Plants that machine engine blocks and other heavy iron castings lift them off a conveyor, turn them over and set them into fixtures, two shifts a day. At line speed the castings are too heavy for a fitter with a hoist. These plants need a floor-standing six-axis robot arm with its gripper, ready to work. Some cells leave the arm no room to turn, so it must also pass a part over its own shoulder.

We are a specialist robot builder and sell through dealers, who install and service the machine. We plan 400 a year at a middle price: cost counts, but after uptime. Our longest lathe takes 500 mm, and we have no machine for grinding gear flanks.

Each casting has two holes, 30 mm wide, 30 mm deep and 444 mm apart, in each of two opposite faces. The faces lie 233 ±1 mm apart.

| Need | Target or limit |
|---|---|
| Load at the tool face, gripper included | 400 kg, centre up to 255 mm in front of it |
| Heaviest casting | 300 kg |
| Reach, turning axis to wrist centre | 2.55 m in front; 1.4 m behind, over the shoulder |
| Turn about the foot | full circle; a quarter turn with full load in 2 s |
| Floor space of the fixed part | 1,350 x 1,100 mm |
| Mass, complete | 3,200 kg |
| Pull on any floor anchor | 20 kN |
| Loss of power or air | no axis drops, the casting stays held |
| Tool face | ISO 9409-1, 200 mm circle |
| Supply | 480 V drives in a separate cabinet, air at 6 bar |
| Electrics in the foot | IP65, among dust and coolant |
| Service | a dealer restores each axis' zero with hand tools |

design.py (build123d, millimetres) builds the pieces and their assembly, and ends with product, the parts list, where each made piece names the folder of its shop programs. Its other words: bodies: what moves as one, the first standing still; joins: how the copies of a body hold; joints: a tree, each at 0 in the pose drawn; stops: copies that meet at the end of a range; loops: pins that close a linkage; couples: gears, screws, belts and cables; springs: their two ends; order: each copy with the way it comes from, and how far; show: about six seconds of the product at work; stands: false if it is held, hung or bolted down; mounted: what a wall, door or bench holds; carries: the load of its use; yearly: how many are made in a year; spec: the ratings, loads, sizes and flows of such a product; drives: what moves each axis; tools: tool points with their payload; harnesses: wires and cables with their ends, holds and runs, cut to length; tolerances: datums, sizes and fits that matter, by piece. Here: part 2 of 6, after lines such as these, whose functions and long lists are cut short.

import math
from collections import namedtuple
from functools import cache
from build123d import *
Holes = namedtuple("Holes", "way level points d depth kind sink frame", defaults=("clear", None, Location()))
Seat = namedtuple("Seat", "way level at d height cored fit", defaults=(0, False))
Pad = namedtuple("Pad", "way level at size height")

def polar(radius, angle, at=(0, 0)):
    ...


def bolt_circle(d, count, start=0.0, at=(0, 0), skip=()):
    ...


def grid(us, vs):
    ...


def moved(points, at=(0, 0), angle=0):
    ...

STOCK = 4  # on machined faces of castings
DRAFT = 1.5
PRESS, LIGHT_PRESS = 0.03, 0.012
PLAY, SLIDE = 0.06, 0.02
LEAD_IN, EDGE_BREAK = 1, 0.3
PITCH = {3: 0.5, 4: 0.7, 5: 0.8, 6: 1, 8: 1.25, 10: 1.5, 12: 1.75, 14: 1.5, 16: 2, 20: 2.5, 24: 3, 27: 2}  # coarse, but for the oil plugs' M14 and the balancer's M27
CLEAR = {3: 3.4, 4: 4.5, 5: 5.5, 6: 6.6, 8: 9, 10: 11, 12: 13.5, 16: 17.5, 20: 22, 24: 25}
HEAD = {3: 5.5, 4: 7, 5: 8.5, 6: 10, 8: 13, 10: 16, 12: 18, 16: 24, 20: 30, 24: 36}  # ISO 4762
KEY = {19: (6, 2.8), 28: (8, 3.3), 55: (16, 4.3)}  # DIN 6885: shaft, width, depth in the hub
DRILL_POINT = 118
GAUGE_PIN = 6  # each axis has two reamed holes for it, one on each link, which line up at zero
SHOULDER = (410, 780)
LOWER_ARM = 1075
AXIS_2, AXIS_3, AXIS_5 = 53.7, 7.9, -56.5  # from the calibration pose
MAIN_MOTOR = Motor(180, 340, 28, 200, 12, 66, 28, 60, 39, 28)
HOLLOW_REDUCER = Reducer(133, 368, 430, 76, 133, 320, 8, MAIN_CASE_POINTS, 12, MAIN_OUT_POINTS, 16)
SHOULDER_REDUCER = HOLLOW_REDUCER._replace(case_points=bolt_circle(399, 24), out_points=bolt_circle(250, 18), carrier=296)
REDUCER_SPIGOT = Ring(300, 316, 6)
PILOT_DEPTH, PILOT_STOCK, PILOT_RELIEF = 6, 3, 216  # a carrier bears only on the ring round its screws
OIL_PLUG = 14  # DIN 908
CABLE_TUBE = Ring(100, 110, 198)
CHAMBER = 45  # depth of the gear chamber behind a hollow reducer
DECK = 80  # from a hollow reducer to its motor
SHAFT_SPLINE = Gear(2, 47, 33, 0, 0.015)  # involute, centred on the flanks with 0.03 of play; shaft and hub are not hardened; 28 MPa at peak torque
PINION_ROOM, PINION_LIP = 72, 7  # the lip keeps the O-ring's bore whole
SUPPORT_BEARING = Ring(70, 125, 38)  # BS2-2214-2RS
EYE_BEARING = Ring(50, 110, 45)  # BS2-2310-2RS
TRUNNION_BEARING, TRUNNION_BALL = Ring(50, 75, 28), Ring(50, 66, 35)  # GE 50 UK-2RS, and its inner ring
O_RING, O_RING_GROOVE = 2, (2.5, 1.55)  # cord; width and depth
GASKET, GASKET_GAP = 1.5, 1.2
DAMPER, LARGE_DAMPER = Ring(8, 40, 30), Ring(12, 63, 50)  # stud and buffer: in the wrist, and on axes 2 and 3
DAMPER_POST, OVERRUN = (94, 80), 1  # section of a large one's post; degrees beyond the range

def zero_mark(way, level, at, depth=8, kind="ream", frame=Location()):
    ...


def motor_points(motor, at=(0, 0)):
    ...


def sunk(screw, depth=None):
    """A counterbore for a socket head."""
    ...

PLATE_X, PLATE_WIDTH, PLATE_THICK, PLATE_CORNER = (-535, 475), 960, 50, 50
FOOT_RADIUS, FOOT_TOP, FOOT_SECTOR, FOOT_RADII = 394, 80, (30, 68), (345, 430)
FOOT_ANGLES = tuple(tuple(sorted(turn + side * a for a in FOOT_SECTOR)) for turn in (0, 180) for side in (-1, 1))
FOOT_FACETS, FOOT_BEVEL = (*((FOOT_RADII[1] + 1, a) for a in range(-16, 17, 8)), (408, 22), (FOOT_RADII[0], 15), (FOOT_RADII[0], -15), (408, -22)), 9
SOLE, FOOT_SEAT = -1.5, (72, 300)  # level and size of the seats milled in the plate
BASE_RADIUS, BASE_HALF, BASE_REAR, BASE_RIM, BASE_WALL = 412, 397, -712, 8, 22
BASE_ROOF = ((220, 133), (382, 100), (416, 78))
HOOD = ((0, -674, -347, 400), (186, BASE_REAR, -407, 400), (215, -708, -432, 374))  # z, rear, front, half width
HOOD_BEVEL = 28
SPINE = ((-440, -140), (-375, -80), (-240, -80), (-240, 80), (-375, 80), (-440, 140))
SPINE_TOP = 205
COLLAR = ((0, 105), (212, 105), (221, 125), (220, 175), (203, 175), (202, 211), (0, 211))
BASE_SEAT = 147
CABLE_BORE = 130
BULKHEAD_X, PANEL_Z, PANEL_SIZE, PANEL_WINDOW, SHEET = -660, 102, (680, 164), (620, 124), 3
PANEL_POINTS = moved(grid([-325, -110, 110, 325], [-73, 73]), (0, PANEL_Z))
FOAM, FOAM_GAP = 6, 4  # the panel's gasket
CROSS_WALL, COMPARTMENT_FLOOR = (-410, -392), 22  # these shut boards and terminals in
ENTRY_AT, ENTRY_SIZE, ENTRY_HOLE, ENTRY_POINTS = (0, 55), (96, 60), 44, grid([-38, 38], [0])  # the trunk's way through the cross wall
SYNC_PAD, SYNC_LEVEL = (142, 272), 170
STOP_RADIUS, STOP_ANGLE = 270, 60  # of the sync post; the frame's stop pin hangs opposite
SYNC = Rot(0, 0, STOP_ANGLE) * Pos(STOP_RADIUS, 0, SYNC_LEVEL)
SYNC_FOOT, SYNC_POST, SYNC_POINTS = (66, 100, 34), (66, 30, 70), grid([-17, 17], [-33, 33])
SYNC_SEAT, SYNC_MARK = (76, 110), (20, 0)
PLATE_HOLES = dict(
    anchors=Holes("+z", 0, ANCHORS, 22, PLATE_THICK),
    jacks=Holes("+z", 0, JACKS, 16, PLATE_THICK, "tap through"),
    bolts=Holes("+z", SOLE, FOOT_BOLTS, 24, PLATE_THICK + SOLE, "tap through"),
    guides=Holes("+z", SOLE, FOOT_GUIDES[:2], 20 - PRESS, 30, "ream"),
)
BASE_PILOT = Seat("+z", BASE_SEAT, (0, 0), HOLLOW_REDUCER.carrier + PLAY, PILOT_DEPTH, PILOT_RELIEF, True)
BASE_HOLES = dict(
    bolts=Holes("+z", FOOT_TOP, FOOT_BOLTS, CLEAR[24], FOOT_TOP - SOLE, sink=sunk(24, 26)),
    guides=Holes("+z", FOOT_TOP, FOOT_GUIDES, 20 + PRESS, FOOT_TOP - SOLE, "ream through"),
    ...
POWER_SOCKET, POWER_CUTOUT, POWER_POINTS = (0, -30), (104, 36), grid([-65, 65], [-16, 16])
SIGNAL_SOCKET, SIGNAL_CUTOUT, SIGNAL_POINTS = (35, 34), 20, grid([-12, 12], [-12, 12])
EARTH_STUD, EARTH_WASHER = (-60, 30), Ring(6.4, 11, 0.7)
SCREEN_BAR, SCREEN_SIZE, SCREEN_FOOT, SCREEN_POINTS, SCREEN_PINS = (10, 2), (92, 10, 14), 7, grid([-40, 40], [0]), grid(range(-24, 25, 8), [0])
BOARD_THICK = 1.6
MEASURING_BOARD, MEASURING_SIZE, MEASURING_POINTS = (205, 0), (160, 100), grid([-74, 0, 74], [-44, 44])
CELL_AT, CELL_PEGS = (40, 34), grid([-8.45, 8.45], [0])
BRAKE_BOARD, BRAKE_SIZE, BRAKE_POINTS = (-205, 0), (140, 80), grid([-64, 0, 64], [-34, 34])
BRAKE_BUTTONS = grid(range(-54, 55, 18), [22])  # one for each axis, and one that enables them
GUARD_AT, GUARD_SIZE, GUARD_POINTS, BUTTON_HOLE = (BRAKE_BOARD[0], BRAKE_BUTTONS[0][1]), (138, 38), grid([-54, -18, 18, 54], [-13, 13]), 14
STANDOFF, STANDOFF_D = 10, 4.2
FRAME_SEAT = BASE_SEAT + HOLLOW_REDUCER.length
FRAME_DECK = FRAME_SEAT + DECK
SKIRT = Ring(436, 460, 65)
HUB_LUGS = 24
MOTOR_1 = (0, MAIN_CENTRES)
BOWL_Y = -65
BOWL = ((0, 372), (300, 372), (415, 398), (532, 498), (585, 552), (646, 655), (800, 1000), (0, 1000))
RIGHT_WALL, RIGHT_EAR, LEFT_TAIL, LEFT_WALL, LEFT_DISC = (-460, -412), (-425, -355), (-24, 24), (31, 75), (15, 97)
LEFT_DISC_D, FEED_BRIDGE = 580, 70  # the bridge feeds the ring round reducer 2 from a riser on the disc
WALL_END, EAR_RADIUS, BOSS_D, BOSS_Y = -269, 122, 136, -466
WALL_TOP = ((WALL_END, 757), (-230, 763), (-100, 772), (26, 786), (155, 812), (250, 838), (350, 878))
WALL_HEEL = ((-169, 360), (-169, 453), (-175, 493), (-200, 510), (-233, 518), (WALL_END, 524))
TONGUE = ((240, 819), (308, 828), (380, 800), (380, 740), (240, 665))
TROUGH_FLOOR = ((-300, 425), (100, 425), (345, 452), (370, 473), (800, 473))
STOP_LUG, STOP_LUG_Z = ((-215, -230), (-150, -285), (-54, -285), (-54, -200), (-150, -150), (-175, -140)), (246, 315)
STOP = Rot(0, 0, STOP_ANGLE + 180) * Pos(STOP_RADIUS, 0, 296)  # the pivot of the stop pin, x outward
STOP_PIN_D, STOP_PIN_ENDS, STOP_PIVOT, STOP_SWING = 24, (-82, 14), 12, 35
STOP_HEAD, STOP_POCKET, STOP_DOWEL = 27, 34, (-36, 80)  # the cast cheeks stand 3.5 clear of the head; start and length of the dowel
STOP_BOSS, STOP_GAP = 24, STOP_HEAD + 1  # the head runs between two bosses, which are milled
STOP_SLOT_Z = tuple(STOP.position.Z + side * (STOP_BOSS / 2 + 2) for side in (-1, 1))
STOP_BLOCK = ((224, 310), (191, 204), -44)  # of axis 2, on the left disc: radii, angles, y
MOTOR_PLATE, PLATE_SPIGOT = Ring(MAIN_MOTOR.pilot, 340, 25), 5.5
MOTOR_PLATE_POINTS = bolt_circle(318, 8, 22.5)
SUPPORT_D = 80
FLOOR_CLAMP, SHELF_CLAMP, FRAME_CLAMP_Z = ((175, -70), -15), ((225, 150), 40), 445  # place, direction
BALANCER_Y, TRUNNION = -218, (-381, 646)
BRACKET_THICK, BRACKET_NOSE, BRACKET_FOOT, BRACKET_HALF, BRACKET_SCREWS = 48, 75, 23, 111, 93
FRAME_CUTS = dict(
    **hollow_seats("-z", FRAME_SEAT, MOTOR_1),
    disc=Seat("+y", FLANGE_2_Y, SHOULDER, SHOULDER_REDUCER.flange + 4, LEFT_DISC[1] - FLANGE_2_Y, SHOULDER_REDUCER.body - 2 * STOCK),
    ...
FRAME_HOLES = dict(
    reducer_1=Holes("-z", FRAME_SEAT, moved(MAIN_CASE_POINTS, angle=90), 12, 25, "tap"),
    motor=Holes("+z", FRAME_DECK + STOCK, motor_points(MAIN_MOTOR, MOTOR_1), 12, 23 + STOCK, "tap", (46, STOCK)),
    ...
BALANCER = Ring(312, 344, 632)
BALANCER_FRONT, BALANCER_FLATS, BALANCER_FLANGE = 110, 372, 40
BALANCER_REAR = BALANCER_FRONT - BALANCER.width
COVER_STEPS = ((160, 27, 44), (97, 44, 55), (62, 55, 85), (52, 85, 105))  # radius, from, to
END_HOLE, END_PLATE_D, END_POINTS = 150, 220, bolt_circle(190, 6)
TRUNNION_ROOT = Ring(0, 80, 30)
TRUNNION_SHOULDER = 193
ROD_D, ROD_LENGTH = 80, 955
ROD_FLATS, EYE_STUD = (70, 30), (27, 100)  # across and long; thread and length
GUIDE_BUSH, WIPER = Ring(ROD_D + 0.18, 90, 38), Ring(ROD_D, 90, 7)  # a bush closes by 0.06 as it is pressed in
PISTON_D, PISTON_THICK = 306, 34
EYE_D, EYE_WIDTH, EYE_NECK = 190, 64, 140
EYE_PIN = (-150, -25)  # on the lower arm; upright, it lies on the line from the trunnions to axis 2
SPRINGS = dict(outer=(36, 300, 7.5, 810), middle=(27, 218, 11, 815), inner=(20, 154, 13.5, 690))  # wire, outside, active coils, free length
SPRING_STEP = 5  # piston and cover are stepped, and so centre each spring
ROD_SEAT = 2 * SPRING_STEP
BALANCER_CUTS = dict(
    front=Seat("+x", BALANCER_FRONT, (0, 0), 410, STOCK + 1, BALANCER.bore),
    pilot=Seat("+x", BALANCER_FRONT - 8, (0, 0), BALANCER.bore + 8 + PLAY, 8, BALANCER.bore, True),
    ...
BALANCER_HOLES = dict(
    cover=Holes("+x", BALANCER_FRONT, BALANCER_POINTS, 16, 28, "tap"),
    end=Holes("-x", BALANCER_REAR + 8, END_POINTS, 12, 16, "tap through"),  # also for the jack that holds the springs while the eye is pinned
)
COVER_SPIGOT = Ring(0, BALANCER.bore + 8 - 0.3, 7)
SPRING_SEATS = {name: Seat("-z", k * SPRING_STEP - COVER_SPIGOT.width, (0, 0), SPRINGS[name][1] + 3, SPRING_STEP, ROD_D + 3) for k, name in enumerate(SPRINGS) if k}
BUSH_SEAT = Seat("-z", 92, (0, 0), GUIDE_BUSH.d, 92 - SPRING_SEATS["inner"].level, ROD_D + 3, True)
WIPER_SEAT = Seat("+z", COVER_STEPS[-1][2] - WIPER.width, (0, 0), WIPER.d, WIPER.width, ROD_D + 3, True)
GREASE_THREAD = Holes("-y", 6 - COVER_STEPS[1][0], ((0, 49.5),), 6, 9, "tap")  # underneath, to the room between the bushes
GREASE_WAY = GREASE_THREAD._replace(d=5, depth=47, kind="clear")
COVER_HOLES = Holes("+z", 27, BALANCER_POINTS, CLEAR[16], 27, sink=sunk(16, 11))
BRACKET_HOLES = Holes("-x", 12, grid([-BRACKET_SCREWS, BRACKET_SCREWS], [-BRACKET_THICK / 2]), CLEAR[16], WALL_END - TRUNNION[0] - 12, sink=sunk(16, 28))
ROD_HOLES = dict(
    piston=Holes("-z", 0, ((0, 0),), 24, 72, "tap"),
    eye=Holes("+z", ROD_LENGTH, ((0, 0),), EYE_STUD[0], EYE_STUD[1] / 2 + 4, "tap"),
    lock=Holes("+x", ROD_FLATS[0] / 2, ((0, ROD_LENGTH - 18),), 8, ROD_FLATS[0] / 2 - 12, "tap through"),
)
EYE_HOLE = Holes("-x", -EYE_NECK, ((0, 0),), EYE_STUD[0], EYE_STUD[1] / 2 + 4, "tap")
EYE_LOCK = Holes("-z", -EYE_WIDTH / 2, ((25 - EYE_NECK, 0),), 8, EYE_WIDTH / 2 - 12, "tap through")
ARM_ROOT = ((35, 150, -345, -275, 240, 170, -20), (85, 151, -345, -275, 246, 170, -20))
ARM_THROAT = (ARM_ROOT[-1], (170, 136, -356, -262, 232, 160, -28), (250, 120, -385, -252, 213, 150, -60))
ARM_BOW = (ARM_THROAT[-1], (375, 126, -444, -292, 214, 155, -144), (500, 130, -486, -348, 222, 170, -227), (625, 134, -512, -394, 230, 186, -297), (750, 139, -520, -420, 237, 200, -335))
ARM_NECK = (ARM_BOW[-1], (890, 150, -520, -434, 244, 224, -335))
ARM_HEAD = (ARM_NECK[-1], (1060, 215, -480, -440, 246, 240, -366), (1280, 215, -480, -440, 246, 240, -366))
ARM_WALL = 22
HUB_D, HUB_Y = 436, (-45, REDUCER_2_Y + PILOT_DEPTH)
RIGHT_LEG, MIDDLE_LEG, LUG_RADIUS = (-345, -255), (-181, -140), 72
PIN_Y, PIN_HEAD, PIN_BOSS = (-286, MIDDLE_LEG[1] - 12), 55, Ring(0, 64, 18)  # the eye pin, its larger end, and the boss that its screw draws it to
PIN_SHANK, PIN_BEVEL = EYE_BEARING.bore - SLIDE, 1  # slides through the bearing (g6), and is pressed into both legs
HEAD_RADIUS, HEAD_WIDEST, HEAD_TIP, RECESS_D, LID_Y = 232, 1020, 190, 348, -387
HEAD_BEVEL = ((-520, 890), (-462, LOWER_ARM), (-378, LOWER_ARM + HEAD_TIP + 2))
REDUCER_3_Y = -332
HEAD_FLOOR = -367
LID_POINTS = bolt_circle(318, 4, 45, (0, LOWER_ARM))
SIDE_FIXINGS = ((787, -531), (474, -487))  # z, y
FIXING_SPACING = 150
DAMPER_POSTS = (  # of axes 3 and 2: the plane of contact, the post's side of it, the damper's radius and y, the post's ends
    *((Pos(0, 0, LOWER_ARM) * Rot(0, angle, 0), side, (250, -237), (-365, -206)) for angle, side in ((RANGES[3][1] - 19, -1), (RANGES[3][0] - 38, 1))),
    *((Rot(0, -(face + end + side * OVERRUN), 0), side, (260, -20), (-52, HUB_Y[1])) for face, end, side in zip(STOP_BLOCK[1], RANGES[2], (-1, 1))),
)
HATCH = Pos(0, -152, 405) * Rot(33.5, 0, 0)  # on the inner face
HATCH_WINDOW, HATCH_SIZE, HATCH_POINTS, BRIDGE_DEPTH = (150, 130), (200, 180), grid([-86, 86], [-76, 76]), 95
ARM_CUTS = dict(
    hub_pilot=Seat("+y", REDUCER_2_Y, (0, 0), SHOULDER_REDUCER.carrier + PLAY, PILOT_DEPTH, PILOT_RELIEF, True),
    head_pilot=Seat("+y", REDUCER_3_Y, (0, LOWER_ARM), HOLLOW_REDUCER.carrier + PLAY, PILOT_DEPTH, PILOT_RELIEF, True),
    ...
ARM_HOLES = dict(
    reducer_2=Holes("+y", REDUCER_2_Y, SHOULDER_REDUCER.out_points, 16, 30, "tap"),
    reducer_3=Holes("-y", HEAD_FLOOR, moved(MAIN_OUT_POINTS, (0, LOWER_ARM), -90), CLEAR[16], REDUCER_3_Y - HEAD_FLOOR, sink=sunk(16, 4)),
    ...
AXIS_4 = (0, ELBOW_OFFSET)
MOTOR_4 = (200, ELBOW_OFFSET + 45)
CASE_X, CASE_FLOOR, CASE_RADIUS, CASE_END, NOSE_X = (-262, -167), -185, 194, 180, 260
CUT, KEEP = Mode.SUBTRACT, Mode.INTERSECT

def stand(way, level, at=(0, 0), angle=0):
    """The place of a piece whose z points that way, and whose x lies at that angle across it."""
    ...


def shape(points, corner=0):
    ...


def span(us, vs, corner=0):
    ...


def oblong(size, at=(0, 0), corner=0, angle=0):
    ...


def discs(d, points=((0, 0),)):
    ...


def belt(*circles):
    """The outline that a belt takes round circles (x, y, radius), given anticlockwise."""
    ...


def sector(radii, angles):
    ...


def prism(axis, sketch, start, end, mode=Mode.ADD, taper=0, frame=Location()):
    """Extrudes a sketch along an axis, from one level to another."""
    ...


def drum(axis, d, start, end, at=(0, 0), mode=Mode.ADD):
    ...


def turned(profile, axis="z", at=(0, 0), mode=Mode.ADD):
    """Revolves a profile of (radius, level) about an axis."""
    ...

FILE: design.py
def stepped(*steps, edge=LEAD_IN, bore=False):
    """One side of a turned profile from (diameter, from, to) steps, with a lead-in on each outer corner."""
    sign, points = -1 if bore else 1, []
    for k, (d, start, end) in enumerate(steps):
        r = d / 2
        before = sign * (d - steps[k - 1][0]) / 2 if k else math.inf
        after = sign * (d - steps[k + 1][0]) / 2 if k + 1 < len(steps) else math.inf
        points += [(r - sign * edge, start), (r, start + edge)] if before > edge else [(r, start)]
        points += [(r, end - edge), (r - sign * edge, end)] if after > edge else [(r, end)]
    return tuple(points)


def eased(side, corner, size):
    """One side of a turned profile with an inside corner bevelled, lest it crack in the quench."""
    k = side.index(corner)
    bevel = (tuple(a + size * (b - a) / math.dist(corner, other) for a, b in zip(corner, other)) for other in (side[k - 1], side[k + 1]))
    return (*side[:k], *bevel, *side[k + 1:])


def closed(outside, inside=()):
    return (*outside, *(inside[::-1] or ((0, outside[-1][1]), (0, outside[0][1]))))


def ring_profile(bore, d, width, edge=0.5):
    return stepped((d, 0, width), edge=edge), stepped((bore, 0, width), edge=edge, bore=True)


def pilot_drill(holes):
    """The diameter and full depth of the drill that opens a hole."""
    if holes.kind.startswith("tap"):
        return round(holes.d - PITCH[holes.d] + 0.01, 1), holes.depth + 3 * PITCH[holes.d] * (holes.kind == "tap")
    if holes.kind.startswith("ream"):
        return round(holes.d) - (0.5 if holes.d > 13 else 0.3), holes.depth
    return holes.d, holes.depth


def drill(*sets):
    """Drilled, counterbored, reamed and tapped holes; blind ones end in the drill's point."""
    for holes in sets:
        r, (core, deep) = holes.d / 2, pilot_drill(holes)
        mouth = [(holes.sink[0] / 2, 0), (holes.sink[0] / 2, -holes.sink[1]), (r, -holes.sink[1])] if holes.sink else [(r, 0)]
        point = core / 2 / math.tan(math.radians(DRILL_POINT / 2))
        floor = [(core / 2, -holes.depth), (core / 2, -deep), (0, -deep - point)] if deep > holes.depth else [(core / 2, -deep), (0, -deep - point)] if holes.kind == "ream" else [(0, -deep)]
        tool = turned(((0, 0), *mouth, (r, -holes.depth), *floor), mode=Mode.PRIVATE)
        add([holes.frame * stand(holes.way, holes.level, at) * tool for at in holes.points], mode=CUT)


def machine(*cuts):
    """Milled faces and round seats; a seat that fits has a lead-in."""
    for cut in cuts:
        sign = 1 if cut.way[0] == "+" else -1
        top = cut.level + sign * cut.height
        if isinstance(cut, Pad):
            prism(cut.way[1], oblong(cut.size, cut.at), cut.level, top + sign, CUT)
        else:
            r = cut.d / 2
            mouth = ((r, top - sign * LEAD_IN), (r + LEAD_IN, top)) if cut.fit else ((r, top),)
            turned(((0, cut.level), (r, cut.level), *mouth, (0, top)), cut.way[1], cut.at, CUT)


def keyway(shaft, start, end, mode=CUT):
    width, depth = KEY[shaft]
    reach = shaft / 2 + depth - 0.3 * (mode != CUT)
    prism("z", span((0, reach), (-width / 2, width / 2)), start, end, mode)


def o_ring_groove(d, level):
    width, depth = O_RING_GROOVE
    turned(((d / 2 - depth, level - width / 2), (d / 2 + 1, level - width / 2), (d / 2 + 1, level + width / 2), (d / 2 - depth, level + width / 2)), mode=CUT)


def centre_thread(way, level):
    """In a shaft's end, for the screw that draws a gear on and keeps it there."""
    return Holes(way, level, ((0, 0),), 8, 16, "tap")


def teeth(gear, clearance=0):
    """An involute outline with a tooth on +x; a splined hub has clearance over the tips."""
    pitch = gear.module * gear.teeth / 2
    base, tip, root = pitch * math.cos(math.radians(20)), pitch + gear.module + clearance, pitch - 1.25 * gear.module

    def half(radius):
        roll = [math.acos(min(base / r, 1)) for r in (pitch, radius)]
        return math.degrees((math.pi / 2 - gear.thinned) / gear.teeth + math.tan(roll[0]) - roll[0] - math.tan(roll[1]) + roll[1])

    start = max(base, root)
    foot = math.degrees(0.38 * gear.module / root) * (start > root)  # the fillet that the hob leaves
    arcs = 3 if gear.module > 3 else 1
    radii = [start + (tip - start) * (k / 2 / arcs) ** (2 if arcs > 1 else 1) for k in range(2 * arcs + 1)]
    with BuildSketch(mode=Mode.PRIVATE) as sketch:
        edges = []
        for k in range(gear.teeth):
            middle, step = 360 * k / gear.teeth, 360 / gear.teeth
            for side in (-1, 1):
                edges += [Edge.make_three_point_arc(*(polar(r, middle + side * half(r)) for r in radii[2 * n:2 * n + 3])) for n in range(arcs)]
                if start > root:
                    edges.append(Edge.make_three_point_arc(*(polar(r, middle + side * (half(start) + share * foot)) for r, share in ((root, 1), (root + 0.16 * gear.module, 0.36), (start, 0)))))
            edges.append(Edge.make_three_point_arc(*(polar(tip, middle + side * half(tip)) for side in (-1, 0, 1))))
            edges.append(Edge.make_three_point_arc(*(polar(root, middle + a) for a in (half(start) + foot, step / 2, step - half(start) - foot))))
        make_face(edges)
    return sketch.sketch


def splined_bore():
    return teeth(SHAFT_SPLINE._replace(thinned=0), 0.3)


def lathe_piece(profile, *holes):
    with BuildPart() as piece:
        turned(closed(*profile))
        drill(*holes)
    return piece.part


def flat_piece(sketch, thickness, *cutouts, holes=()):
    with BuildPart() as piece:
        prism("z", sketch, 0, thickness)
        for cutout in cutouts:
            prism("z", cutout, 0, thickness, CUT)
        drill(*holes)
    return piece.part


def cored_pilot(axis, d, start, mouth, at):
    """A cored hole whose cast cone stays as the lead-in when it is bored."""
    turned(((0, start), (d / 2 - STOCK, start), (d / 2 - STOCK, mouth - STOCK - LEAD_IN), (d / 2 + LEAD_IN, mouth), (0, mouth)), axis, at, CUT)


def relieved_pilot(seat):
    """The recess for a reducer's carrier as cast: near to size, and sunk in the middle."""
    r, floor, top = seat.d / 2 - STOCK, seat.level + PILOT_STOCK, seat.level + seat.height
    turned(((0, seat.level - 2), (seat.cored / 2 - 2, seat.level - 2), (seat.cored / 2 + 3, floor), (r, floor), (r + 1, top), (0, top)), seat.way[1], seat.at, CUT)


def gear_chamber(axis, level, motor_at):
    """The cored room for centre wheel and pinion behind a hollow reducer, and the motor's four bosses."""
    prism(axis, discs(34, motor_points(MAIN_MOTOR, motor_at)), level + DECK - 10, level + DECK + STOCK)
    drum(axis, REDUCER_SPIGOT.d - 2 * STOCK, level - STOCK, level + CHAMBER, mode=CUT)
    drum(axis, PINION_ROOM, level + PINION_LIP, level + CHAMBER, motor_at, CUT)
    cored_pilot(axis, MAIN_MOTOR.pilot, level + CHAMBER - 1, level + DECK - 2, motor_at)
    drum(axis, CABLE_TUBE.d + 8, level, level + DECK + 2, mode=CUT)


# ================================================================ base
def plate_outline():
    (rear, front), half, c = PLATE_X, PLATE_WIDTH / 2, PLATE_CORNER
    side = ((rear, half - c), (rear + c, half), (front - c, half), (front, half - c))
    return shape((*side, *((x, -y) for x, y in side[::-1])))


def floor_plate_blank():
    with BuildPart() as plate:
        prism("z", plate_outline(), -PLATE_THICK, 0)
    return plate.part


def foot_seats():
    return [oblong(FOOT_SEAT, polar(FOOT_RADIUS, sum(angles) / 2), 20, sum(angles) / 2) for angles in FOOT_ANGLES]


def make_floor_plate():
    with BuildPart() as plate:
        add(floor_plate_blank())
        for seat in foot_seats():
            prism("z", seat, SOLE, 0, CUT)
        drill(*PLATE_HOLES.values())
    return plate.part


def hood_section(rear, front, half):
    side = ((front, half - HOOD_BEVEL), (front - HOOD_BEVEL, half), (rear, half))
    return shape((*side, *((x, -y) for x, y in side[::-1])))


def front_foot(angle):
    def section(z, inset):
        return Plane.XY.offset(z) * shape([polar(r - inset * (r > FOOT_RADII[0]), angle + a * (1 - inset / 160)) for r, a in FOOT_FACETS])

    with BuildPart() as foot:
        loft([section(BASE_RIM, 0), section(FOOT_TOP - FOOT_BEVEL, 3), section(FOOT_TOP, 3 + FOOT_BEVEL)], ruled=True)
    return foot.part


def base_body(wall):
    """The outside of the base, or with a wall the room under it."""
    roof = [(r - wall / 3, z - wall) for r, z in BASE_ROOF]
    half = ((0, -20), (0, roof[0][1]), *roof, (roof[-1][0], -20))
    with BuildSketch() as plan:
        Circle(BASE_RADIUS - wall)
        add(span((BULKHEAD_X + wall if wall else BASE_REAR - 20, 0), (-BASE_RADIUS, BASE_RADIUS)))
        Rectangle(2000, 2 * (BASE_HALF - wall), mode=KEEP)
    with BuildPart() as body:
        revolve(Plane.YZ * shape([(-r, z) for r, z in half]), Axis.Z, 180)
        prism("x", shape((*half[2:], *((-r, z) for r, z in half[:1:-1]))), -500, 0)
        loft([Plane.XY.offset(z - wall) * hood_section(rear, front - wall, y - wall) for z, rear, front, y in HOOD], ruled=True)
        prism("z", plan.sketch, BASE_RIM - bool(wall), HOOD[-1][0] + 1, KEEP, DRAFT)
    return body.part


@cache
def base_room():
    """Open underneath, with solid feet and ribs; at the rear, the closed compartment of the electrics"""
    with BuildPart() as room:
        add(base_body(BASE_WALL))
        prism("z", span((-460, -262), (-58, 58)), 20, SPINE_TOP - BASE_WALL, taper=DRAFT)
        for angles in FOOT_ANGLES:
            prism("z", sector((FOOT_RADII[0] - BASE_WALL, 560), (angles[0] - 6, angles[1] + 6)) & span((CROSS_WALL[0], 600), (-600, 600)), FOOT_TOP - BASE_WALL, 150, CUT)
            prism("z", sector((386, 440), (angles[0] - 6, angles[1] + 6)), 0, 150, CUT)
            prism("z", oblong((200, 24), polar(270, sum(angles) / 2), angle=sum(angles) / 2), 30, 150, CUT)
        prism("y", span(CROSS_WALL, (0, SPINE_TOP)), -BASE_HALF, BASE_HALF, CUT)
        prism("y", span((BASE_REAR, CROSS_WALL[0]), (0, COMPARTMENT_FLOOR)), -BASE_HALF, BASE_HALF, CUT)
        drum("z", 2 * COLLAR[1][0], COLLAR[1][1], 150, mode=CUT)
        drum("x", ENTRY_HOLE, *CROSS_WALL, ENTRY_AT)
    return room.part


@cache
def base_casting():
    with BuildPart() as base:
        add(base_body(0))
        prism("z", shape(SPINE), 110, SPINE_TOP, taper=DRAFT)
        turned(COLLAR)
        for angles in FOOT_ANGLES[:2]:
            add(front_foot(sum(angles) / 2))
        for angles in FOOT_ANGLES:
            pocket = sector((FOOT_RADII[0] - 4, 480), (angles[0] - 2, angles[1] + 2)) & span((-380, 500), (-500, 500))
            prism("z", pocket, FOOT_TOP + 60, FOOT_TOP, CUT, 5)
            prism("z", sector((376, FOOT_RADII[1] - 6), angles), BASE_RIM, SOLE - STOCK, taper=3)
        prism("z", span((262, 330), (-44, 44)), 95, 136, taper=3)  # calibration pad, and its rib to the collar
        prism("z", span((212, 270), (-43, 43)), 115, 134, taper=3)
        prism("z", span((345, 440), (-52, 52), 10), 130, 90, CUT, 3)
        prism("z", oblong((58, 92), SYNC_PAD), FOOT_TOP - 2, SYNC_LEVEL - 6, taper=3)
        prism("z", oblong(SYNC_SEAT), STOCK, FOOT_TOP + 10 - SYNC_LEVEL, taper=-3, frame=SYNC)
        add(base_room(), mode=CUT)
        prism("x", span((-PANEL_SIZE[0] / 2 - 16, PANEL_SIZE[0] / 2 + 16), (-20, PANEL_Z + PANEL_SIZE[1] / 2 + 6), 10), BASE_REAR - 10, BULKHEAD_X, CUT)  # porch for the connectors
        prism("x", oblong(PANEL_WINDOW, (0, PANEL_Z), 10), BULKHEAD_X, BULKHEAD_X + BASE_WALL + 8, CUT)
        turned(((0, 100), (CABLE_BORE / 2 + 25, 100), (CABLE_BORE / 2, 125), (CABLE_BORE / 2, BASE_SEAT + PILOT_DEPTH), (187, BASE_SEAT + PILOT_DEPTH), (189, 212), (0, 212)), mode=CUT)
        relieved_pilot(BASE_PILOT)
        prism("z", span((-22, 22), (180, 230)), 212, BASE_SEAT + 10, CUT, 3)  # the way to the oil drain of axis 1
    return base.part


def make_base():
    with BuildPart() as base:
        add(base_casting())
        machine(BASE_PILOT)
        for seat in foot_seats():
            prism("z", seat, SOLE, SOLE - STOCK, CUT)
        prism("z", oblong([side + 4 for side in SYNC_SEAT]), 0, STOCK, CUT, frame=SYNC)
        drill(*BASE_HOLES.values())
    return base.part


STANDOFF_POINTS = moved(MEASURING_POINTS, MEASURING_BOARD) + moved(BRAKE_POINTS, BRAKE_BOARD)
PANEL_HOLES = dict(
    power=Holes("-z", 0, moved(POWER_POINTS, POWER_SOCKET), 4, SHEET, "tap through"),
    signal=Holes("-z", 0, moved(SIGNAL_POINTS, SIGNAL_SOCKET), 3, SHEET, "tap through"),
    standoffs=Holes("-z", 0, STANDOFF_POINTS, STANDOFF_D, SHEET),
    earth=Holes("-z", 0, (EARTH_STUD,), 6, SHEET, "tap through"),
    screens=Holes("+z", SHEET, moved(SCREEN_POINTS, SCREEN_BAR), 4, SHEET, "tap through"),
    guard=Holes("-z", 0, moved(GUARD_POINTS, GUARD_AT), 3, SHEET, "tap through"),
)


def panel_outline():
    return oblong(PANEL_SIZE, corner=6)


def make_connector_panel():
    return flat_piece(
        panel_outline(),
        SHEET,
        discs(CLEAR[6], moved(PANEL_POINTS, (0, -PANEL_Z))),
        oblong(POWER_CUTOUT, POWER_SOCKET, 3),
        discs(SIGNAL_CUTOUT + 0.5, (SIGNAL_SOCKET,)),
        discs(BUTTON_HOLE, moved(BRAKE_BUTTONS, BRAKE_BOARD)),
        holes=PANEL_HOLES.values(),
    )


def make_panel_gasket():
    return flat_piece(oblong(PANEL_SIZE, corner=6), FOAM, oblong(PANEL_WINDOW, corner=10), discs(CLEAR[6], moved(PANEL_POINTS, (0, -PANEL_Z))))


def make_button_membrane():
    return flat_piece(oblong(GUARD_SIZE, GUARD_AT, 5), GASKET, discs(CLEAR[3], PANEL_HOLES["guard"].points))


def make_button_guard():
    return flat_piece(oblong(GUARD_SIZE, GUARD_AT, 5), SHEET, discs(CLEAR[3], PANEL_HOLES["guard"].points), discs(BUTTON_HOLE, moved(BRAKE_BUTTONS, BRAKE_BOARD)))


def make_measuring_board():
    return flat_piece(oblong(MEASURING_SIZE), BOARD_THICK, discs(3.2, MEASURING_POINTS + moved(CELL_PEGS, CELL_AT)))


def make_brake_board():
    return flat_piece(oblong(BRAKE_SIZE), BOARD_THICK, discs(3.2, BRAKE_POINTS))


SYNC_HOLES = dict(screws=Holes("+z", SYNC_FOOT[2], SYNC_POINTS, CLEAR[16], SYNC_FOOT[2], sink=sunk(16)), zero=zero_mark("+z", SYNC_POST[2], SYNC_MARK))
STOP_PIN = (stepped((STOP_PIN_D, STOP_PIN_ENDS[0], -12), (STOP_HEAD, -12, STOP_PIN_ENDS[1])),)
STOP_PIN_HOLE = Holes("+x", STOP_HEAD / 2, ((0, 0),), STOP_PIVOT + 0.2, STOP_HEAD)


def make_sync_post():
    """Lines up with the frame's tab when axis 1 is at zero, and meets the stop pin half a turn from there."""
    with BuildPart() as post:
        for block in (SYNC_FOOT, SYNC_POST):
            prism("z", oblong(block), 0, block[2])
        drill(*SYNC_HOLES.values())
    return post.part


def make_stop_pin():
    """Swings aside to either wall of its pocket, so that axis 1 has its whole turn; a crash crushes it"""
    return lathe_piece(STOP_PIN, STOP_PIN_HOLE)


# ================================================================ frame
def frame_side():
    """A wall seen from the side: hollow top edge, round ear, heel at the rear."""
    x, z = SHOULDER
    with BuildSketch(mode=Mode.PRIVATE) as side:
        with BuildLine():
            top = Spline(*WALL_TOP[1:])
            Polyline(top @ 1, (x + EAR_RADIUS, z), (x + EAR_RADIUS, WALL_HEEL[0][1]), *WALL_HEEL, (WALL_END - STOCK, WALL_HEEL[-1][1]), (WALL_END - STOCK, WALL_TOP[0][1]), *WALL_TOP[:2])
        make_face()
        add(discs(2 * EAR_RADIUS, ((x, z - 10),)))
    return side.sketch


def stop_pocket():
    """Its slanted walls back the stop pin"""
    low, high = moved(((STOP_PIN_D / 2, STOP_PIN_ENDS[0]), (STOP_PIN_D / 2, -23)), angle=STOP_SWING)
    side = (low, high, (high[0], 20))
    return shape((*side, *((-u, v) for u, v in side[::-1])))


def stop_slot():
    """What the cutter sweeps between the stop pin's bosses."""
    return oblong((STOP_GAP, STOP_BOSS + 19), polar(STOP_RADIUS, STOP_ANGLE + 180), 9, STOP_ANGLE)


@cache
def frame_casting():
    rear = WALL_END - 10
    outside = ((rear, RIGHT_WALL[0] + 2), (-230, RIGHT_WALL[0]), (250, RIGHT_WALL[0]), (272, -454), (290, -432), (312, RIGHT_EAR[0]), (800, RIGHT_EAR[0]),
               (800, LEFT_WALL[1]), (-165, LEFT_WALL[1]), (-216, LEFT_TAIL[1]), (rear, LEFT_TAIL[1]))
    inside = ((rear - 1, RIGHT_WALL[1]), (235, RIGHT_WALL[1]), (295, RIGHT_EAR[1]), (801, RIGHT_EAR[1]),
              (801, LEFT_DISC[0]), (115, LEFT_DISC[0]), (95, LEFT_WALL[0]), (-148, LEFT_WALL[0]), (-204, LEFT_TAIL[0]), (rear - 1, LEFT_TAIL[0]))
    with BuildPart() as trough:
        prism("z", shape(inside), 400, 1100)
        prism("y", shape((*TROUGH_FLOOR, (800, 1100), (-300, 1100))), -500, 100, KEEP)
    with BuildPart() as frame:
        prism("y", frame_side(), RIGHT_WALL[0] - 1, LEFT_DISC[1] + 1)
        prism("y", shape(((400, 360), (680, 360), (680, 780), (400, 780))), *LEFT_DISC)
        prism("z", shape(outside), 300, 1100, KEEP)
        turned(BOWL, at=(0, BOWL_Y), mode=KEEP)
        prism("x", shape(((-470, 463), (-352, 360), (-470, 360))), rear, 400, CUT)  # bevel under the right wall
        add(trough.part, mode=CUT)
        prism("y", shape(TONGUE), RIGHT_WALL[0], RIGHT_EAR[0] + 5)
        drum("y", BOSS_D, BOSS_Y - STOCK, RIGHT_EAR[0] + 5, SHOULDER)
        drum("y", LEFT_DISC_D, *LEFT_DISC, SHOULDER)
        (near, far), (first, last), y = STOP_BLOCK
        prism("y", shape(moved((polar(near, first), polar(far, first), polar(far, last), polar(near, last)), SHOULDER)), y, LEFT_DISC[0] + 5)
        # hub over reducer 1, with its skirt, screw lugs, stop lug and tab
        bottom = FRAME_SEAT - SKIRT.width
        turned(((0, bottom), (SKIRT.d / 2, bottom), (SKIRT.d / 2, 263), (SKIRT.d / 2 - 3, 264), (SKIRT.d / 2 - 3, 380), (0, 380)))
        for k in range(HUB_LUGS):
            prism("z", oblong((30, 38), polar(224, 360 * k / HUB_LUGS), angle=360 * k / HUB_LUGS), FRAME_SEAT + 2, FRAME_DECK - 2)
        prism("z", oblong((92, 30), (0, -225)), FRAME_SEAT + 1, FRAME_DECK - 3)
        prism("z", shape(STOP_LUG), *STOP_LUG_Z)
        prism("x", stop_pocket(), -STOP_POCKET / 2, STOP_POCKET / 2, CUT, frame=STOP)
        for side in (-1, 1):
            prism("x", discs(STOP_BOSS), side * (STOP_GAP / 2 - STOCK), side * (STOP_POCKET / 2 + 1), frame=STOP)
        prism("z", span((-55, SYNC_MARK[0] + GAUGE_PIN), (-SYNC_POST[1] / 2, SYNC_POST[1] / 2)), STOP_LUG_Z[0] - SYNC_LEVEL, FRAME_HOLES["zero_1"].level, frame=SYNC)
        prism("z", span((-260, 260), (LEFT_WALL[1], 300)), FRAME_DECK - 2, 381, CUT)
        prism("x", shape(((-411, 760), (-411, 812), (-449, 812), (-449, 779))), -25, 102, CUT)  # lets the arm run into its rear damper
        # pockets that even out the walls
        prism("y", discs(544, [SHOULDER]) - discs(468, [SHOULDER]) - oblong((FEED_BRIDGE, LEFT_DISC_D / 2), polar(LEFT_DISC_D / 4, 90, SHOULDER)), 55, LEFT_DISC[1], CUT)
        prism("y", span((255, 348), (700, 815), 15), RIGHT_WALL[1], RIGHT_EAR[1], CUT)
        prism("z", span((100, 320), (-310, -5), 25), 412, 470, CUT)
        # motor pad, cable well, window and clamp bosses
        prism("z", oblong((190, 190), MOTOR_1, 24), FRAME_DECK - 42, FRAME_DECK - 2)
        with BuildSketch(mode=Mode.PRIVATE) as well:
            Circle(186)
            add(span((-148, 200), (-200, LEFT_DISC[0] - 5)), mode=KEEP)
        prism("z", well.sketch, FRAME_DECK - 2, 460, CUT)
        prism("y", shape(((-62, FRAME_DECK - 2), (62, FRAME_DECK - 2), (100, 436), (185, 436), (185, 492), (-20, 492), (-62, 450))), 0, LEFT_WALL[1] + 1, CUT)
        prism("z", oblong((44, 76), FLOOR_CLAMP[0], 8, FLOOR_CLAMP[1]), 350, FRAME_CLAMP_Z)
        prism("z", span((186, 268), (60, 192), 12), FRAME_CLAMP_Z - 26, FRAME_CLAMP_Z)
        drum("z", SKIRT.bore, bottom, FRAME_SEAT - STOCK, mode=CUT)
        gear_chamber("z", FRAME_SEAT, MOTOR_1)
        drum("z", 356, FRAME_SEAT + 14, FRAME_SEAT + CHAMBER, mode=CUT)
        turned(((0, 14), (245, 14), (228, 45), (SHOULDER_REDUCER.body / 2 - STOCK, 45), (SHOULDER_REDUCER.body / 2 - STOCK, 100), (0, 100)), "y", SHOULDER, CUT)
        drum("y", SUPPORT_D - 2 * STOCK, BOSS_Y - 5, RIGHT_EAR[1], SHOULDER, CUT)
        drum("y", SUPPORT_D + 6, BOSS_Y + 75, RIGHT_EAR[1] + 1, SHOULDER, CUT)
    return frame.part


def make_frame():
    with BuildPart() as frame:
        add(frame_casting())
        machine(*FRAME_CUTS.values())
        prism("z", stop_slot(), *STOP_SLOT_Z, CUT)
        drill(*FRAME_HOLES.values())
    return frame.part


SUPPORT_BEARING_Y = ARM_CUTS["bearing"].level - SUPPORT_BEARING.width
SUPPORT_JOURNAL = SUPPORT_BEARING.bore - SLIDE  # g6: the reducer locates the arm, and this bearing floats
SUPPORT_SHAFT = (stepped((SUPPORT_D + 2 * PRESS, 0, 74), (SUPPORT_D - 1, 74, SUPPORT_BEARING_Y - BOSS_Y - 2), (SUPPORT_JOURNAL, SUPPORT_BEARING_Y - BOSS_Y - 2, ARM_CUTS["bearing"].level - BOSS_Y)),)
MOTOR_PLATE_PROFILE = (stepped((SHOULDER_REDUCER.carrier, -PLATE_SPIGOT, 0), (MOTOR_PLATE.d, 0, MOTOR_PLATE.width)), stepped((MOTOR_PLATE.bore + PLAY, -PLATE_SPIGOT, MOTOR_PLATE.width), bore=True))
MOTOR_PLATE_HOLES = dict(
    rim=Holes("+z", MOTOR_PLATE.width, MOTOR_PLATE_POINTS, CLEAR[8], MOTOR_PLATE.width),
    motor=Holes("+z", MOTOR_PLATE.width, motor_points(MAIN_MOTOR), 12, 17, "tap"),
    **{name: Holes("+z", MOTOR_PLATE.width, ((0, side * 125),), OIL_PLUG, MOTOR_PLATE.width + PLATE_SPIGOT, "tap through") for name, side in (("filler", 1), ("drain", -1))},
)


def make_support_shaft():
    return lathe_piece(SUPPORT_SHAFT)


def make_motor_plate():
    with BuildPart() as plate:
        turned(closed(*MOTOR_PLATE_PROFILE))
        o_ring_groove(SHOULDER_REDUCER.carrier, -PLATE_SPIGOT / 2)
        drill(*MOTOR_PLATE_HOLES.values())
    return plate.part


# ================================================================ balancer
def flange_notches():
    """Between the screws, through the housing's flange and the cover."""
    return [shape(((123 * u, 123 * v), (200 * u, 123 * v), (123 * u, 200 * v))) for u, v in grid([-1, 1], [-1, 1])]


@cache
def balancer_room():
    with BuildPart() as room:
        turned(((0, BALANCER_REAR - 1), (END_HOLE / 2, BALANCER_REAR - 1), (END_HOLE / 2, BALANCER_REAR + 24), (BALANCER.bore / 2 - 8, BALANCER_REAR + 24),
                (BALANCER.bore / 2, BALANCER_REAR + 32), (BALANCER.bore / 2, BALANCER_FRONT + 5), (0, BALANCER_FRONT + 5)), "x")
    return room.part


@cache
def balancer_casting():
    """Parted through the barrel's and the trunnions' axes; ends and flange are drafted from there."""
    corners, back, boss = bolt_circle(BALANCER_FLATS / math.cos(math.pi / 8), 8, 22.5), BALANCER_FRONT - BALANCER_FLANGE, TRUNNION_SHOULDER + STOCK - 1
    front = BALANCER_FRONT + STOCK + 1
    with BuildPart() as flange:
        turned(((150, back - 5), (210, back + 2), (210, front), (150, front)), "x")
        prism("x", shape(((BALANCER_FLATS / 2 + 2, 0), *corners[:4], (-BALANCER_FLATS / 2 - 2, 0), *corners[4:]), 12), 0, 2 * BALANCER_FRONT, KEEP)
        for notch in flange_notches():
            prism("x", notch, back - 6, front, CUT)
    with BuildPart() as housing:
        drum("x", BALANCER.d, BALANCER_REAR, BALANCER_FRONT)
        fillet(housing.edges().filter_by(GeomType.CIRCLE).group_by(SortBy.RADIUS)[-1].sort_by(Axis.X)[0], 10)
        add(flange.part)
        prism("y", shape(((BALANCER_REAR, 0), (BALANCER_REAR + 3.5, -200), (front - 3.5, -200), (front, 0), (front - 3.5, 200), (BALANCER_REAR + 3.5, 200))), -200, 200, KEEP)
        turned(closed(((40, -boss - 1), (60, -boss), (60, boss), (40, boss + 1))), "y")
        add(balancer_room(), mode=CUT)
    return housing.part

def make_balancer_housing():
    with BuildPart() as housing:
        add(balancer_casting())
        machine(*BALANCER_CUTS.values())
        drill(*BALANCER_HOLES.values())
    return housing.part


@cache
def balancer_cover_casting():
    with BuildPart() as cover:
        prism("z", shape(bolt_circle(BALANCER_FLATS / math.cos(math.pi / 8), 8, 22.5), 12), -COVER_SPIGOT.width - STOCK, COVER_STEPS[0][1], taper=DRAFT)
        for notch in flange_notches():
            prism("z", notch, -COVER_SPIGOT.width - STOCK, COVER_STEPS[0][1], CUT, -DRAFT)
        for radius, start, end in COVER_STEPS:
            prism("z", discs(2 * radius + 1), start, end, taper=DRAFT)
        drum("z", ROD_D + 3, -15, 110, mode=CUT)
        prism("x", shape(((-100, 44), (GREASE_THREAD.level, 44), (GREASE_THREAD.level + 0.3, 56), (-100, 56))), -40, 40, CUT)  # flat for the grease nipple
    return cover.part


def make_balancer_cover():
    with BuildPart() as cover:
        add(balancer_cover_casting())
        machine(*SPRING_SEATS.values(), BUSH_SEAT, WIPER_SEAT)
        r, deep = COVER_SPIGOT.d / 2, -COVER_SPIGOT.width
        turned(((0, -15), (0, deep), (r - LEAD_IN, deep), (r, deep + LEAD_IN), (r, 0), (210, 0), (210, -15)), mode=CUT)
        drill(COVER_HOLES, GREASE_WAY, GREASE_THREAD)
    return cover.part


def make_end_plate():
    return flat_piece(discs(END_PLATE_D), SHEET, discs(CLEAR[12], END_POINTS), discs(4))


PISTON_STEPS = [(outside - 2 * wire - 2, k * SPRING_STEP, (k + 1) * SPRING_STEP if k < 2 else ROD_SEAT + 20) for k, (wire, outside, _, _) in enumerate(SPRINGS.values())]
PISTON = (
    stepped((PISTON_D, -PISTON_THICK, 0), *PISTON_STEPS),
    stepped((HEAD[24] + 2, -PISTON_THICK, ROD_SEAT - PISTON_THICK), (CLEAR[24], ROD_SEAT - PISTON_THICK, ROD_SEAT), (ROD_D + PLAY, ROD_SEAT, PISTON_STEPS[-1][2]), bore=True),
)
TRUNNION_NECK = TRUNNION_ROOT.width + 2
TRUNNION_PIN = (stepped((TRUNNION_ROOT.d + 2 * PRESS, 0, TRUNNION_ROOT.width), (55, TRUNNION_ROOT.width, TRUNNION_NECK), (TRUNNION_BALL.bore - 0.01, TRUNNION_NECK, TRUNNION_NECK + TRUNNION_BALL.width)),)
TRUNNION_MIDDLE = -1 - TRUNNION_BALL.width / 2  # of the bearing, from the bracket's inner face
GUIDE_BUSH_PROFILE = ring_profile(GUIDE_BUSH.bore, GUIDE_BUSH.d + 2 * PRESS, GUIDE_BUSH.width)
PIN_STEP, PIN_LENGTH = RIGHT_LEG[1] - 2 - PIN_Y[0], PIN_Y[1] - PIN_Y[0]
EYE_PIN_PROFILE = (eased(stepped((PIN_HEAD + PRESS, 0, PIN_STEP), (PIN_SHANK, PIN_STEP, PIN_LENGTH)), (PIN_SHANK / 2, PIN_STEP), PIN_BEVEL),)
PIN_BORE = Holes("-z", 0, ((0, 0),), CLEAR[16], PIN_LENGTH)
PULLER_HOLE = Holes("-z", 0, ((0, 0),), 20, 26, "tap")
EYE_SPACER = ring_profile(EYE_BEARING.bore + 0.2, 64, (MIDDLE_LEG[0] - RIGHT_LEG[1] - EYE_BEARING.width) / 2 - 0.5)
EYE_CUTS = dict(
    face=Pad("+z", EYE_WIDTH / 2, (-25, 0), (245, 195), STOCK),
    neck=Pad("-x", -EYE_NECK, (0, 0), (110, 76), STOCK),
    bore=Seat("+z", -EYE_WIDTH / 2 - 0.5, (0, 0), 100, EYE_WIDTH + 0.5, 92),
    bearing=Seat("+z", -EYE_BEARING.width / 2, (0, 0), EYE_BEARING.d - PRESS, (EYE_WIDTH + EYE_BEARING.width) / 2, 100, True),
)
BRACKET_CUTS = dict(
    face=Pad("+z", 0, (20, 0), (196, 226), STOCK),
    foot=Pad("+x", WALL_END - TRUNNION[0], (0, -BRACKET_THICK / 2), (226, 54), STOCK),
    relief=Seat("+z", 2 * TRUNNION_MIDDLE - 1, (0, 0), TRUNNION_BALL.d + 2, 1 - TRUNNION_MIDDLE - TRUNNION_BEARING.width / 2),
    bearing=Seat("+z", TRUNNION_MIDDLE - TRUNNION_BEARING.width / 2, (0, 0), TRUNNION_BEARING.d - 0.02, TRUNNION_BEARING.width / 2 - TRUNNION_MIDDLE, 0, True),
)


def make_piston():
    return lathe_piece(PISTON)


def make_trunnion_pin():
    return lathe_piece(TRUNNION_PIN)


def make_guide_bush():
    return lathe_piece(GUIDE_BUSH_PROFILE)


def make_eye_pin():
    return lathe_piece(EYE_PIN_PROFILE, PULLER_HOLE, PIN_BORE)


def make_eye_spacer():
    return lathe_piece(EYE_SPACER)


def make_balancer_rod():
    with BuildPart() as rod:
        drum("z", ROD_D, 0, ROD_LENGTH)
        for side in (-1, 1):
            prism("z", span((side * ROD_FLATS[0] / 2, side * ROD_D), (-ROD_D, ROD_D)), ROD_LENGTH - ROD_FLATS[1], ROD_LENGTH, CUT)
        drill(*ROD_HOLES.values())
    return rod.part


def eye_casting():
    neck = 8 - EYE_NECK - STOCK
    with BuildPart() as eye:
        for end in (-EYE_WIDTH / 2, EYE_WIDTH / 2 + STOCK):
            prism("z", belt((0, 0, EYE_D / 2), (neck, 34, 8), (neck, -34, 8)), 0, end, taper=DRAFT)
        drum("z", EYE_CUTS["bore"].cored, -EYE_WIDTH, EYE_WIDTH, mode=CUT)
    return eye.part


def make_rod_eye():
    with BuildPart() as eye:
        add(eye_casting())
        machine(*EYE_CUTS.values())
        drill(EYE_HOLE, EYE_LOCK)
    return eye.part


def bracket_casting():
    with BuildSketch() as side:
        Circle(BRACKET_NOSE)
        add(span((0, BRACKET_FOOT), (-BRACKET_NOSE, BRACKET_NOSE)))
        add(span((BRACKET_FOOT, WALL_END - TRUNNION[0] + STOCK), (-BRACKET_HALF, BRACKET_HALF)))
        fillet([v for v in side.vertices() if abs(v.X - BRACKET_FOOT) < 0.1], 6)
    with BuildPart() as bracket:
        prism("z", side.sketch, STOCK, -BRACKET_THICK, taper=DRAFT)
    return bracket.part


def make_trunnion_bracket():
    with BuildPart() as bracket:
        add(bracket_casting())
        machine(*BRACKET_CUTS.values())
        drill(BRACKET_HOLES)
    return bracket.part


def eye_centre(lean):
    return moved((EYE_PIN,), SHOULDER, -lean)[0]


EYE_REACH = math.dist(eye_centre(AXIS_2), TRUNNION)
PISTON_X = EYE_REACH - EYE_NECK - ROD_LENGTH - ROD_SEAT
SPRING_FITTED = BALANCER_FRONT - COVER_SPIGOT.width - PISTON_X


def spring(wire, outside, *_):
    """Of tempered and peened wire with ground ends, the middle one left-handed so that the coils can't tangle"""
    return flat_piece(discs(outside), SPRING_FITTED, discs(outside - 2 * wire))


def make_outer_spring():
    return spring(*SPRINGS["outer"])


def make_middle_spring():
    return spring(*SPRINGS["middle"])


def make_inner_spring():
    return spring(*SPRINGS["inner"])


# ================================================================ lower arm
def arm_section(row, wall=0):
    z, half, outer, widest, front, rear, inner = row
    a, o, i = half - wall / 2, outer + 1.1 * wall, inner - 1.2 * wall
    return Plane.XY.offset(z) * shape(((-a, o), (a, o), (front - 1.2 * wall, widest + wall / 3), (front - 18 - wall, i), (18 + wall - rear, i), (1.2 * wall - rear, widest + wall / 3)))


def eye_slot(wall=0):
    return belt((*EYE_PIN, EYE_D / 2 + 8 + wall), (-290, 270, 54 + wall))


@cache
def arm_room():
    """The hollow from the fork to the head, and the hatch in the inner face"""
    with BuildPart() as room:
        loft([arm_section(row, ARM_WALL) for row in ARM_THROAT])
        loft([arm_section(row, ARM_WALL) for row in ARM_BOW])
        loft([arm_section(ARM_NECK[0], ARM_WALL), arm_section((872, *ARM_NECK[1][1:]), ARM_WALL)])
        prism("y", span((-190, 205), (860, 985)) - discs(RECESS_D + 44, [(0, LOWER_ARM)]), -450, -372)
        prism("z", span((-125, 190), (MIDDLE_LEG[1], HUB_Y[0] - 5), 15), 30, 120)
        prism("y", oblong((500, 40)), -BRIDGE_DEPTH - 24, -BRIDGE_DEPTH, CUT, frame=HATCH)
        prism("y", oblong(HATCH_WINDOW, corner=25), -50, 1, frame=HATCH)
        prism("y", eye_slot(18), RIGHT_LEG[1] - 18, MIDDLE_LEG[0] + 18, CUT)
    return room.part


@cache
def arm_casting():
    top = (0, LOWER_ARM)
    with BuildSketch() as head_outline:
        add(discs(2 * HEAD_RADIUS, ((0, HEAD_WIDEST),)))
        add(discs(2 * HEAD_TIP, (top,)))
        add(shape(((-HEAD_RADIUS + 1, 880), (250, 880), (HEAD_RADIUS - 1, HEAD_WIDEST), (-HEAD_RADIUS + 1, HEAD_WIDEST))))
    with BuildSketch() as bevel:
        with BuildLine():
            crown = ThreePointArc(*HEAD_BEVEL)
            Polyline(crown @ 1, (-378, 1300), (-540, 1300), (-540, 890), crown @ 0)
        make_face()
    with BuildPart() as head:
        loft([arm_section(row) for row in ARM_HEAD], ruled=True)
        prism("y", head_outline.sketch, -530, -300, KEEP)
        prism("x", bevel.sketch, -300, 300, CUT)
    with BuildPart() as arm:
        for rows in (ARM_ROOT, ARM_THROAT, ARM_BOW, ARM_NECK):
            loft([arm_section(row) for row in rows])
        add(head.part)
        drum("y", 360, -376, REDUCER_3_Y + PILOT_DEPTH, top)
        # fork: bearing leg, lug for the balancer, hub on reducer 2
        prism("y", belt((0, 0, 100), (-100, 70, 62), (*EYE_PIN, LUG_RADIUS)), *RIGHT_LEG)
        prism("x", shape(((-346, EYE_PIN[1] + 20), (-275, EYE_PIN[1] - 85), (-346, EYE_PIN[1] - 85))), -240, -104, CUT)
        prism("y", belt((0, 60, 50), (-100, 70, 62), (*EYE_PIN, LUG_RADIUS)), *MIDDLE_LEG)
        prism("y", discs(PIN_BOSS.d, [EYE_PIN]), MIDDLE_LEG[1], MIDDLE_LEG[1] + PIN_BOSS.width, taper=20)
        drum("y", HUB_D, HUB_Y[0], HUB_Y[1] - 4)
        drum("y", 360, 0, HUB_Y[1])
        prism("y", eye_slot(), RIGHT_LEG[1], MIDDLE_LEG[0], CUT)
        for z, y in SIDE_FIXINGS:
            prism("y", discs(46, grid([-FIXING_SPACING / 2, FIXING_SPACING / 2], [z])), y, y + 30)
        prism("y", oblong((HATCH_SIZE[0] + 6, HATCH_SIZE[1] + 6), corner=20), -24, 0, frame=HATCH)
        prism("y", sector((STOP_BLOCK[0][0] - 3, 320), (112, 160)), STOP_BLOCK[2] - 3, HUB_Y[0] + 25, CUT)  # room for the stop block and its damper
        prism("z", discs(LARGE_DAMPER.d + 6, [DAMPER_POSTS[2][2]]), -LARGE_DAMPER.width, 25, CUT, frame=DAMPER_POSTS[2][0])
        for post, side, (radius, _), ends in DAMPER_POSTS:
            outer = radius + LARGE_DAMPER.d / 2
            section = span((outer - DAMPER_POST[0], outer), (side * LARGE_DAMPER.width, side * (LARGE_DAMPER.width + DAMPER_POST[1])), 6)
            if ends[1] == HUB_Y[1]:
                section += span((outer - 150, outer - 50), (side * LARGE_DAMPER.width, side * (LARGE_DAMPER.width + DAMPER_POST[1]))) - discs(370)
                section &= discs(600)
            else:
                section -= discs(HOLLOW_REDUCER.flange + 8)
            prism("y", section, *ends, frame=post)
        add(arm_room(), mode=CUT)
        for name in ("hub_pilot", "head_pilot"):
            relieved_pilot(ARM_CUTS[name])
        drum("y", 200, -12, 20, mode=CUT)
        drum("y", ARM_CUTS["pin"].cored, MIDDLE_LEG[0], ARM_HOLES["pin"].level, EYE_PIN, CUT)
        drum("y", ARM_CUTS["pin_head"].cored, *RIGHT_LEG, EYE_PIN, CUT)
        drum("y", 68, RIGHT_LEG[0], PIN_Y[0], EYE_PIN, CUT)
        prism("y", belt((-72, 30, 30), (-55, -55, 30), (10, 0, 58)), RIGHT_LEG[1] - 22, RIGHT_LEG[1], CUT)
        drum("y", 108, RIGHT_LEG[0] - 1, RIGHT_LEG[0] + 55, mode=CUT)
        drum("y", 50, *RIGHT_LEG, mode=CUT)  # for pressing the support shaft out
        # recess in the head, the room under its lid, and the cable channel
        turned(((0, -530), (RECESS_D / 2 + 3, -530), (RECESS_D / 2, LID_Y), (145, LID_Y), (144, HEAD_FLOOR), (CABLE_BORE / 2 + 25, HEAD_FLOOR), (CABLE_BORE / 2, -342), (CABLE_BORE / 2, -320), (0, -320)), "y", top, CUT)
        prism("x", shape(((-420, 800), (-420, 865), (LID_Y + 7, 897), (LID_Y + 7, LOWER_ARM), (-343, LOWER_ARM), (-343, 850), (-365, 800))), -24, 24, CUT)
    return arm.part


def make_lower_arm():
    with BuildPart() as arm:
        add(arm_casting())
        machine(*ARM_CUTS.values())
        drill(*ARM_HOLES.values())
    return arm.part


def make_arm_lid():
    return flat_piece(discs(RECESS_D - 4), SHEET, discs(CLEAR[5], moved(LID_POINTS, (0, -LOWER_ARM))))


def make_arm_hatch():
    return flat_piece(oblong(HATCH_SIZE, corner=17), SHEET, discs(CLEAR[6], HATCH_POINTS))


# ================================================================ elbow housing and forearm
def case_outline(radius, end):
    y, z = MOTOR_4
    reach = end / 2 - 22
    return belt((*AXIS_4, radius), (y + reach, z - reach, 22), (y + reach, z + reach, 22))


def gear_room():
    return belt((*AXIS_4, 160), (*MOTOR_4, 72))


@cache
def elbow_room():
    """The cored bore round the forearm shaft"""
    with BuildPart() as room:
        turned(((0, CASE_FLOOR - 1), (68, CASE_FLOOR - 1), (68, -138), (100, -110), (100, 180), (103, 190), (103, NOSE_X + 5), (0, NOSE_X + 5)), "x", AXIS_4)
    return room.part
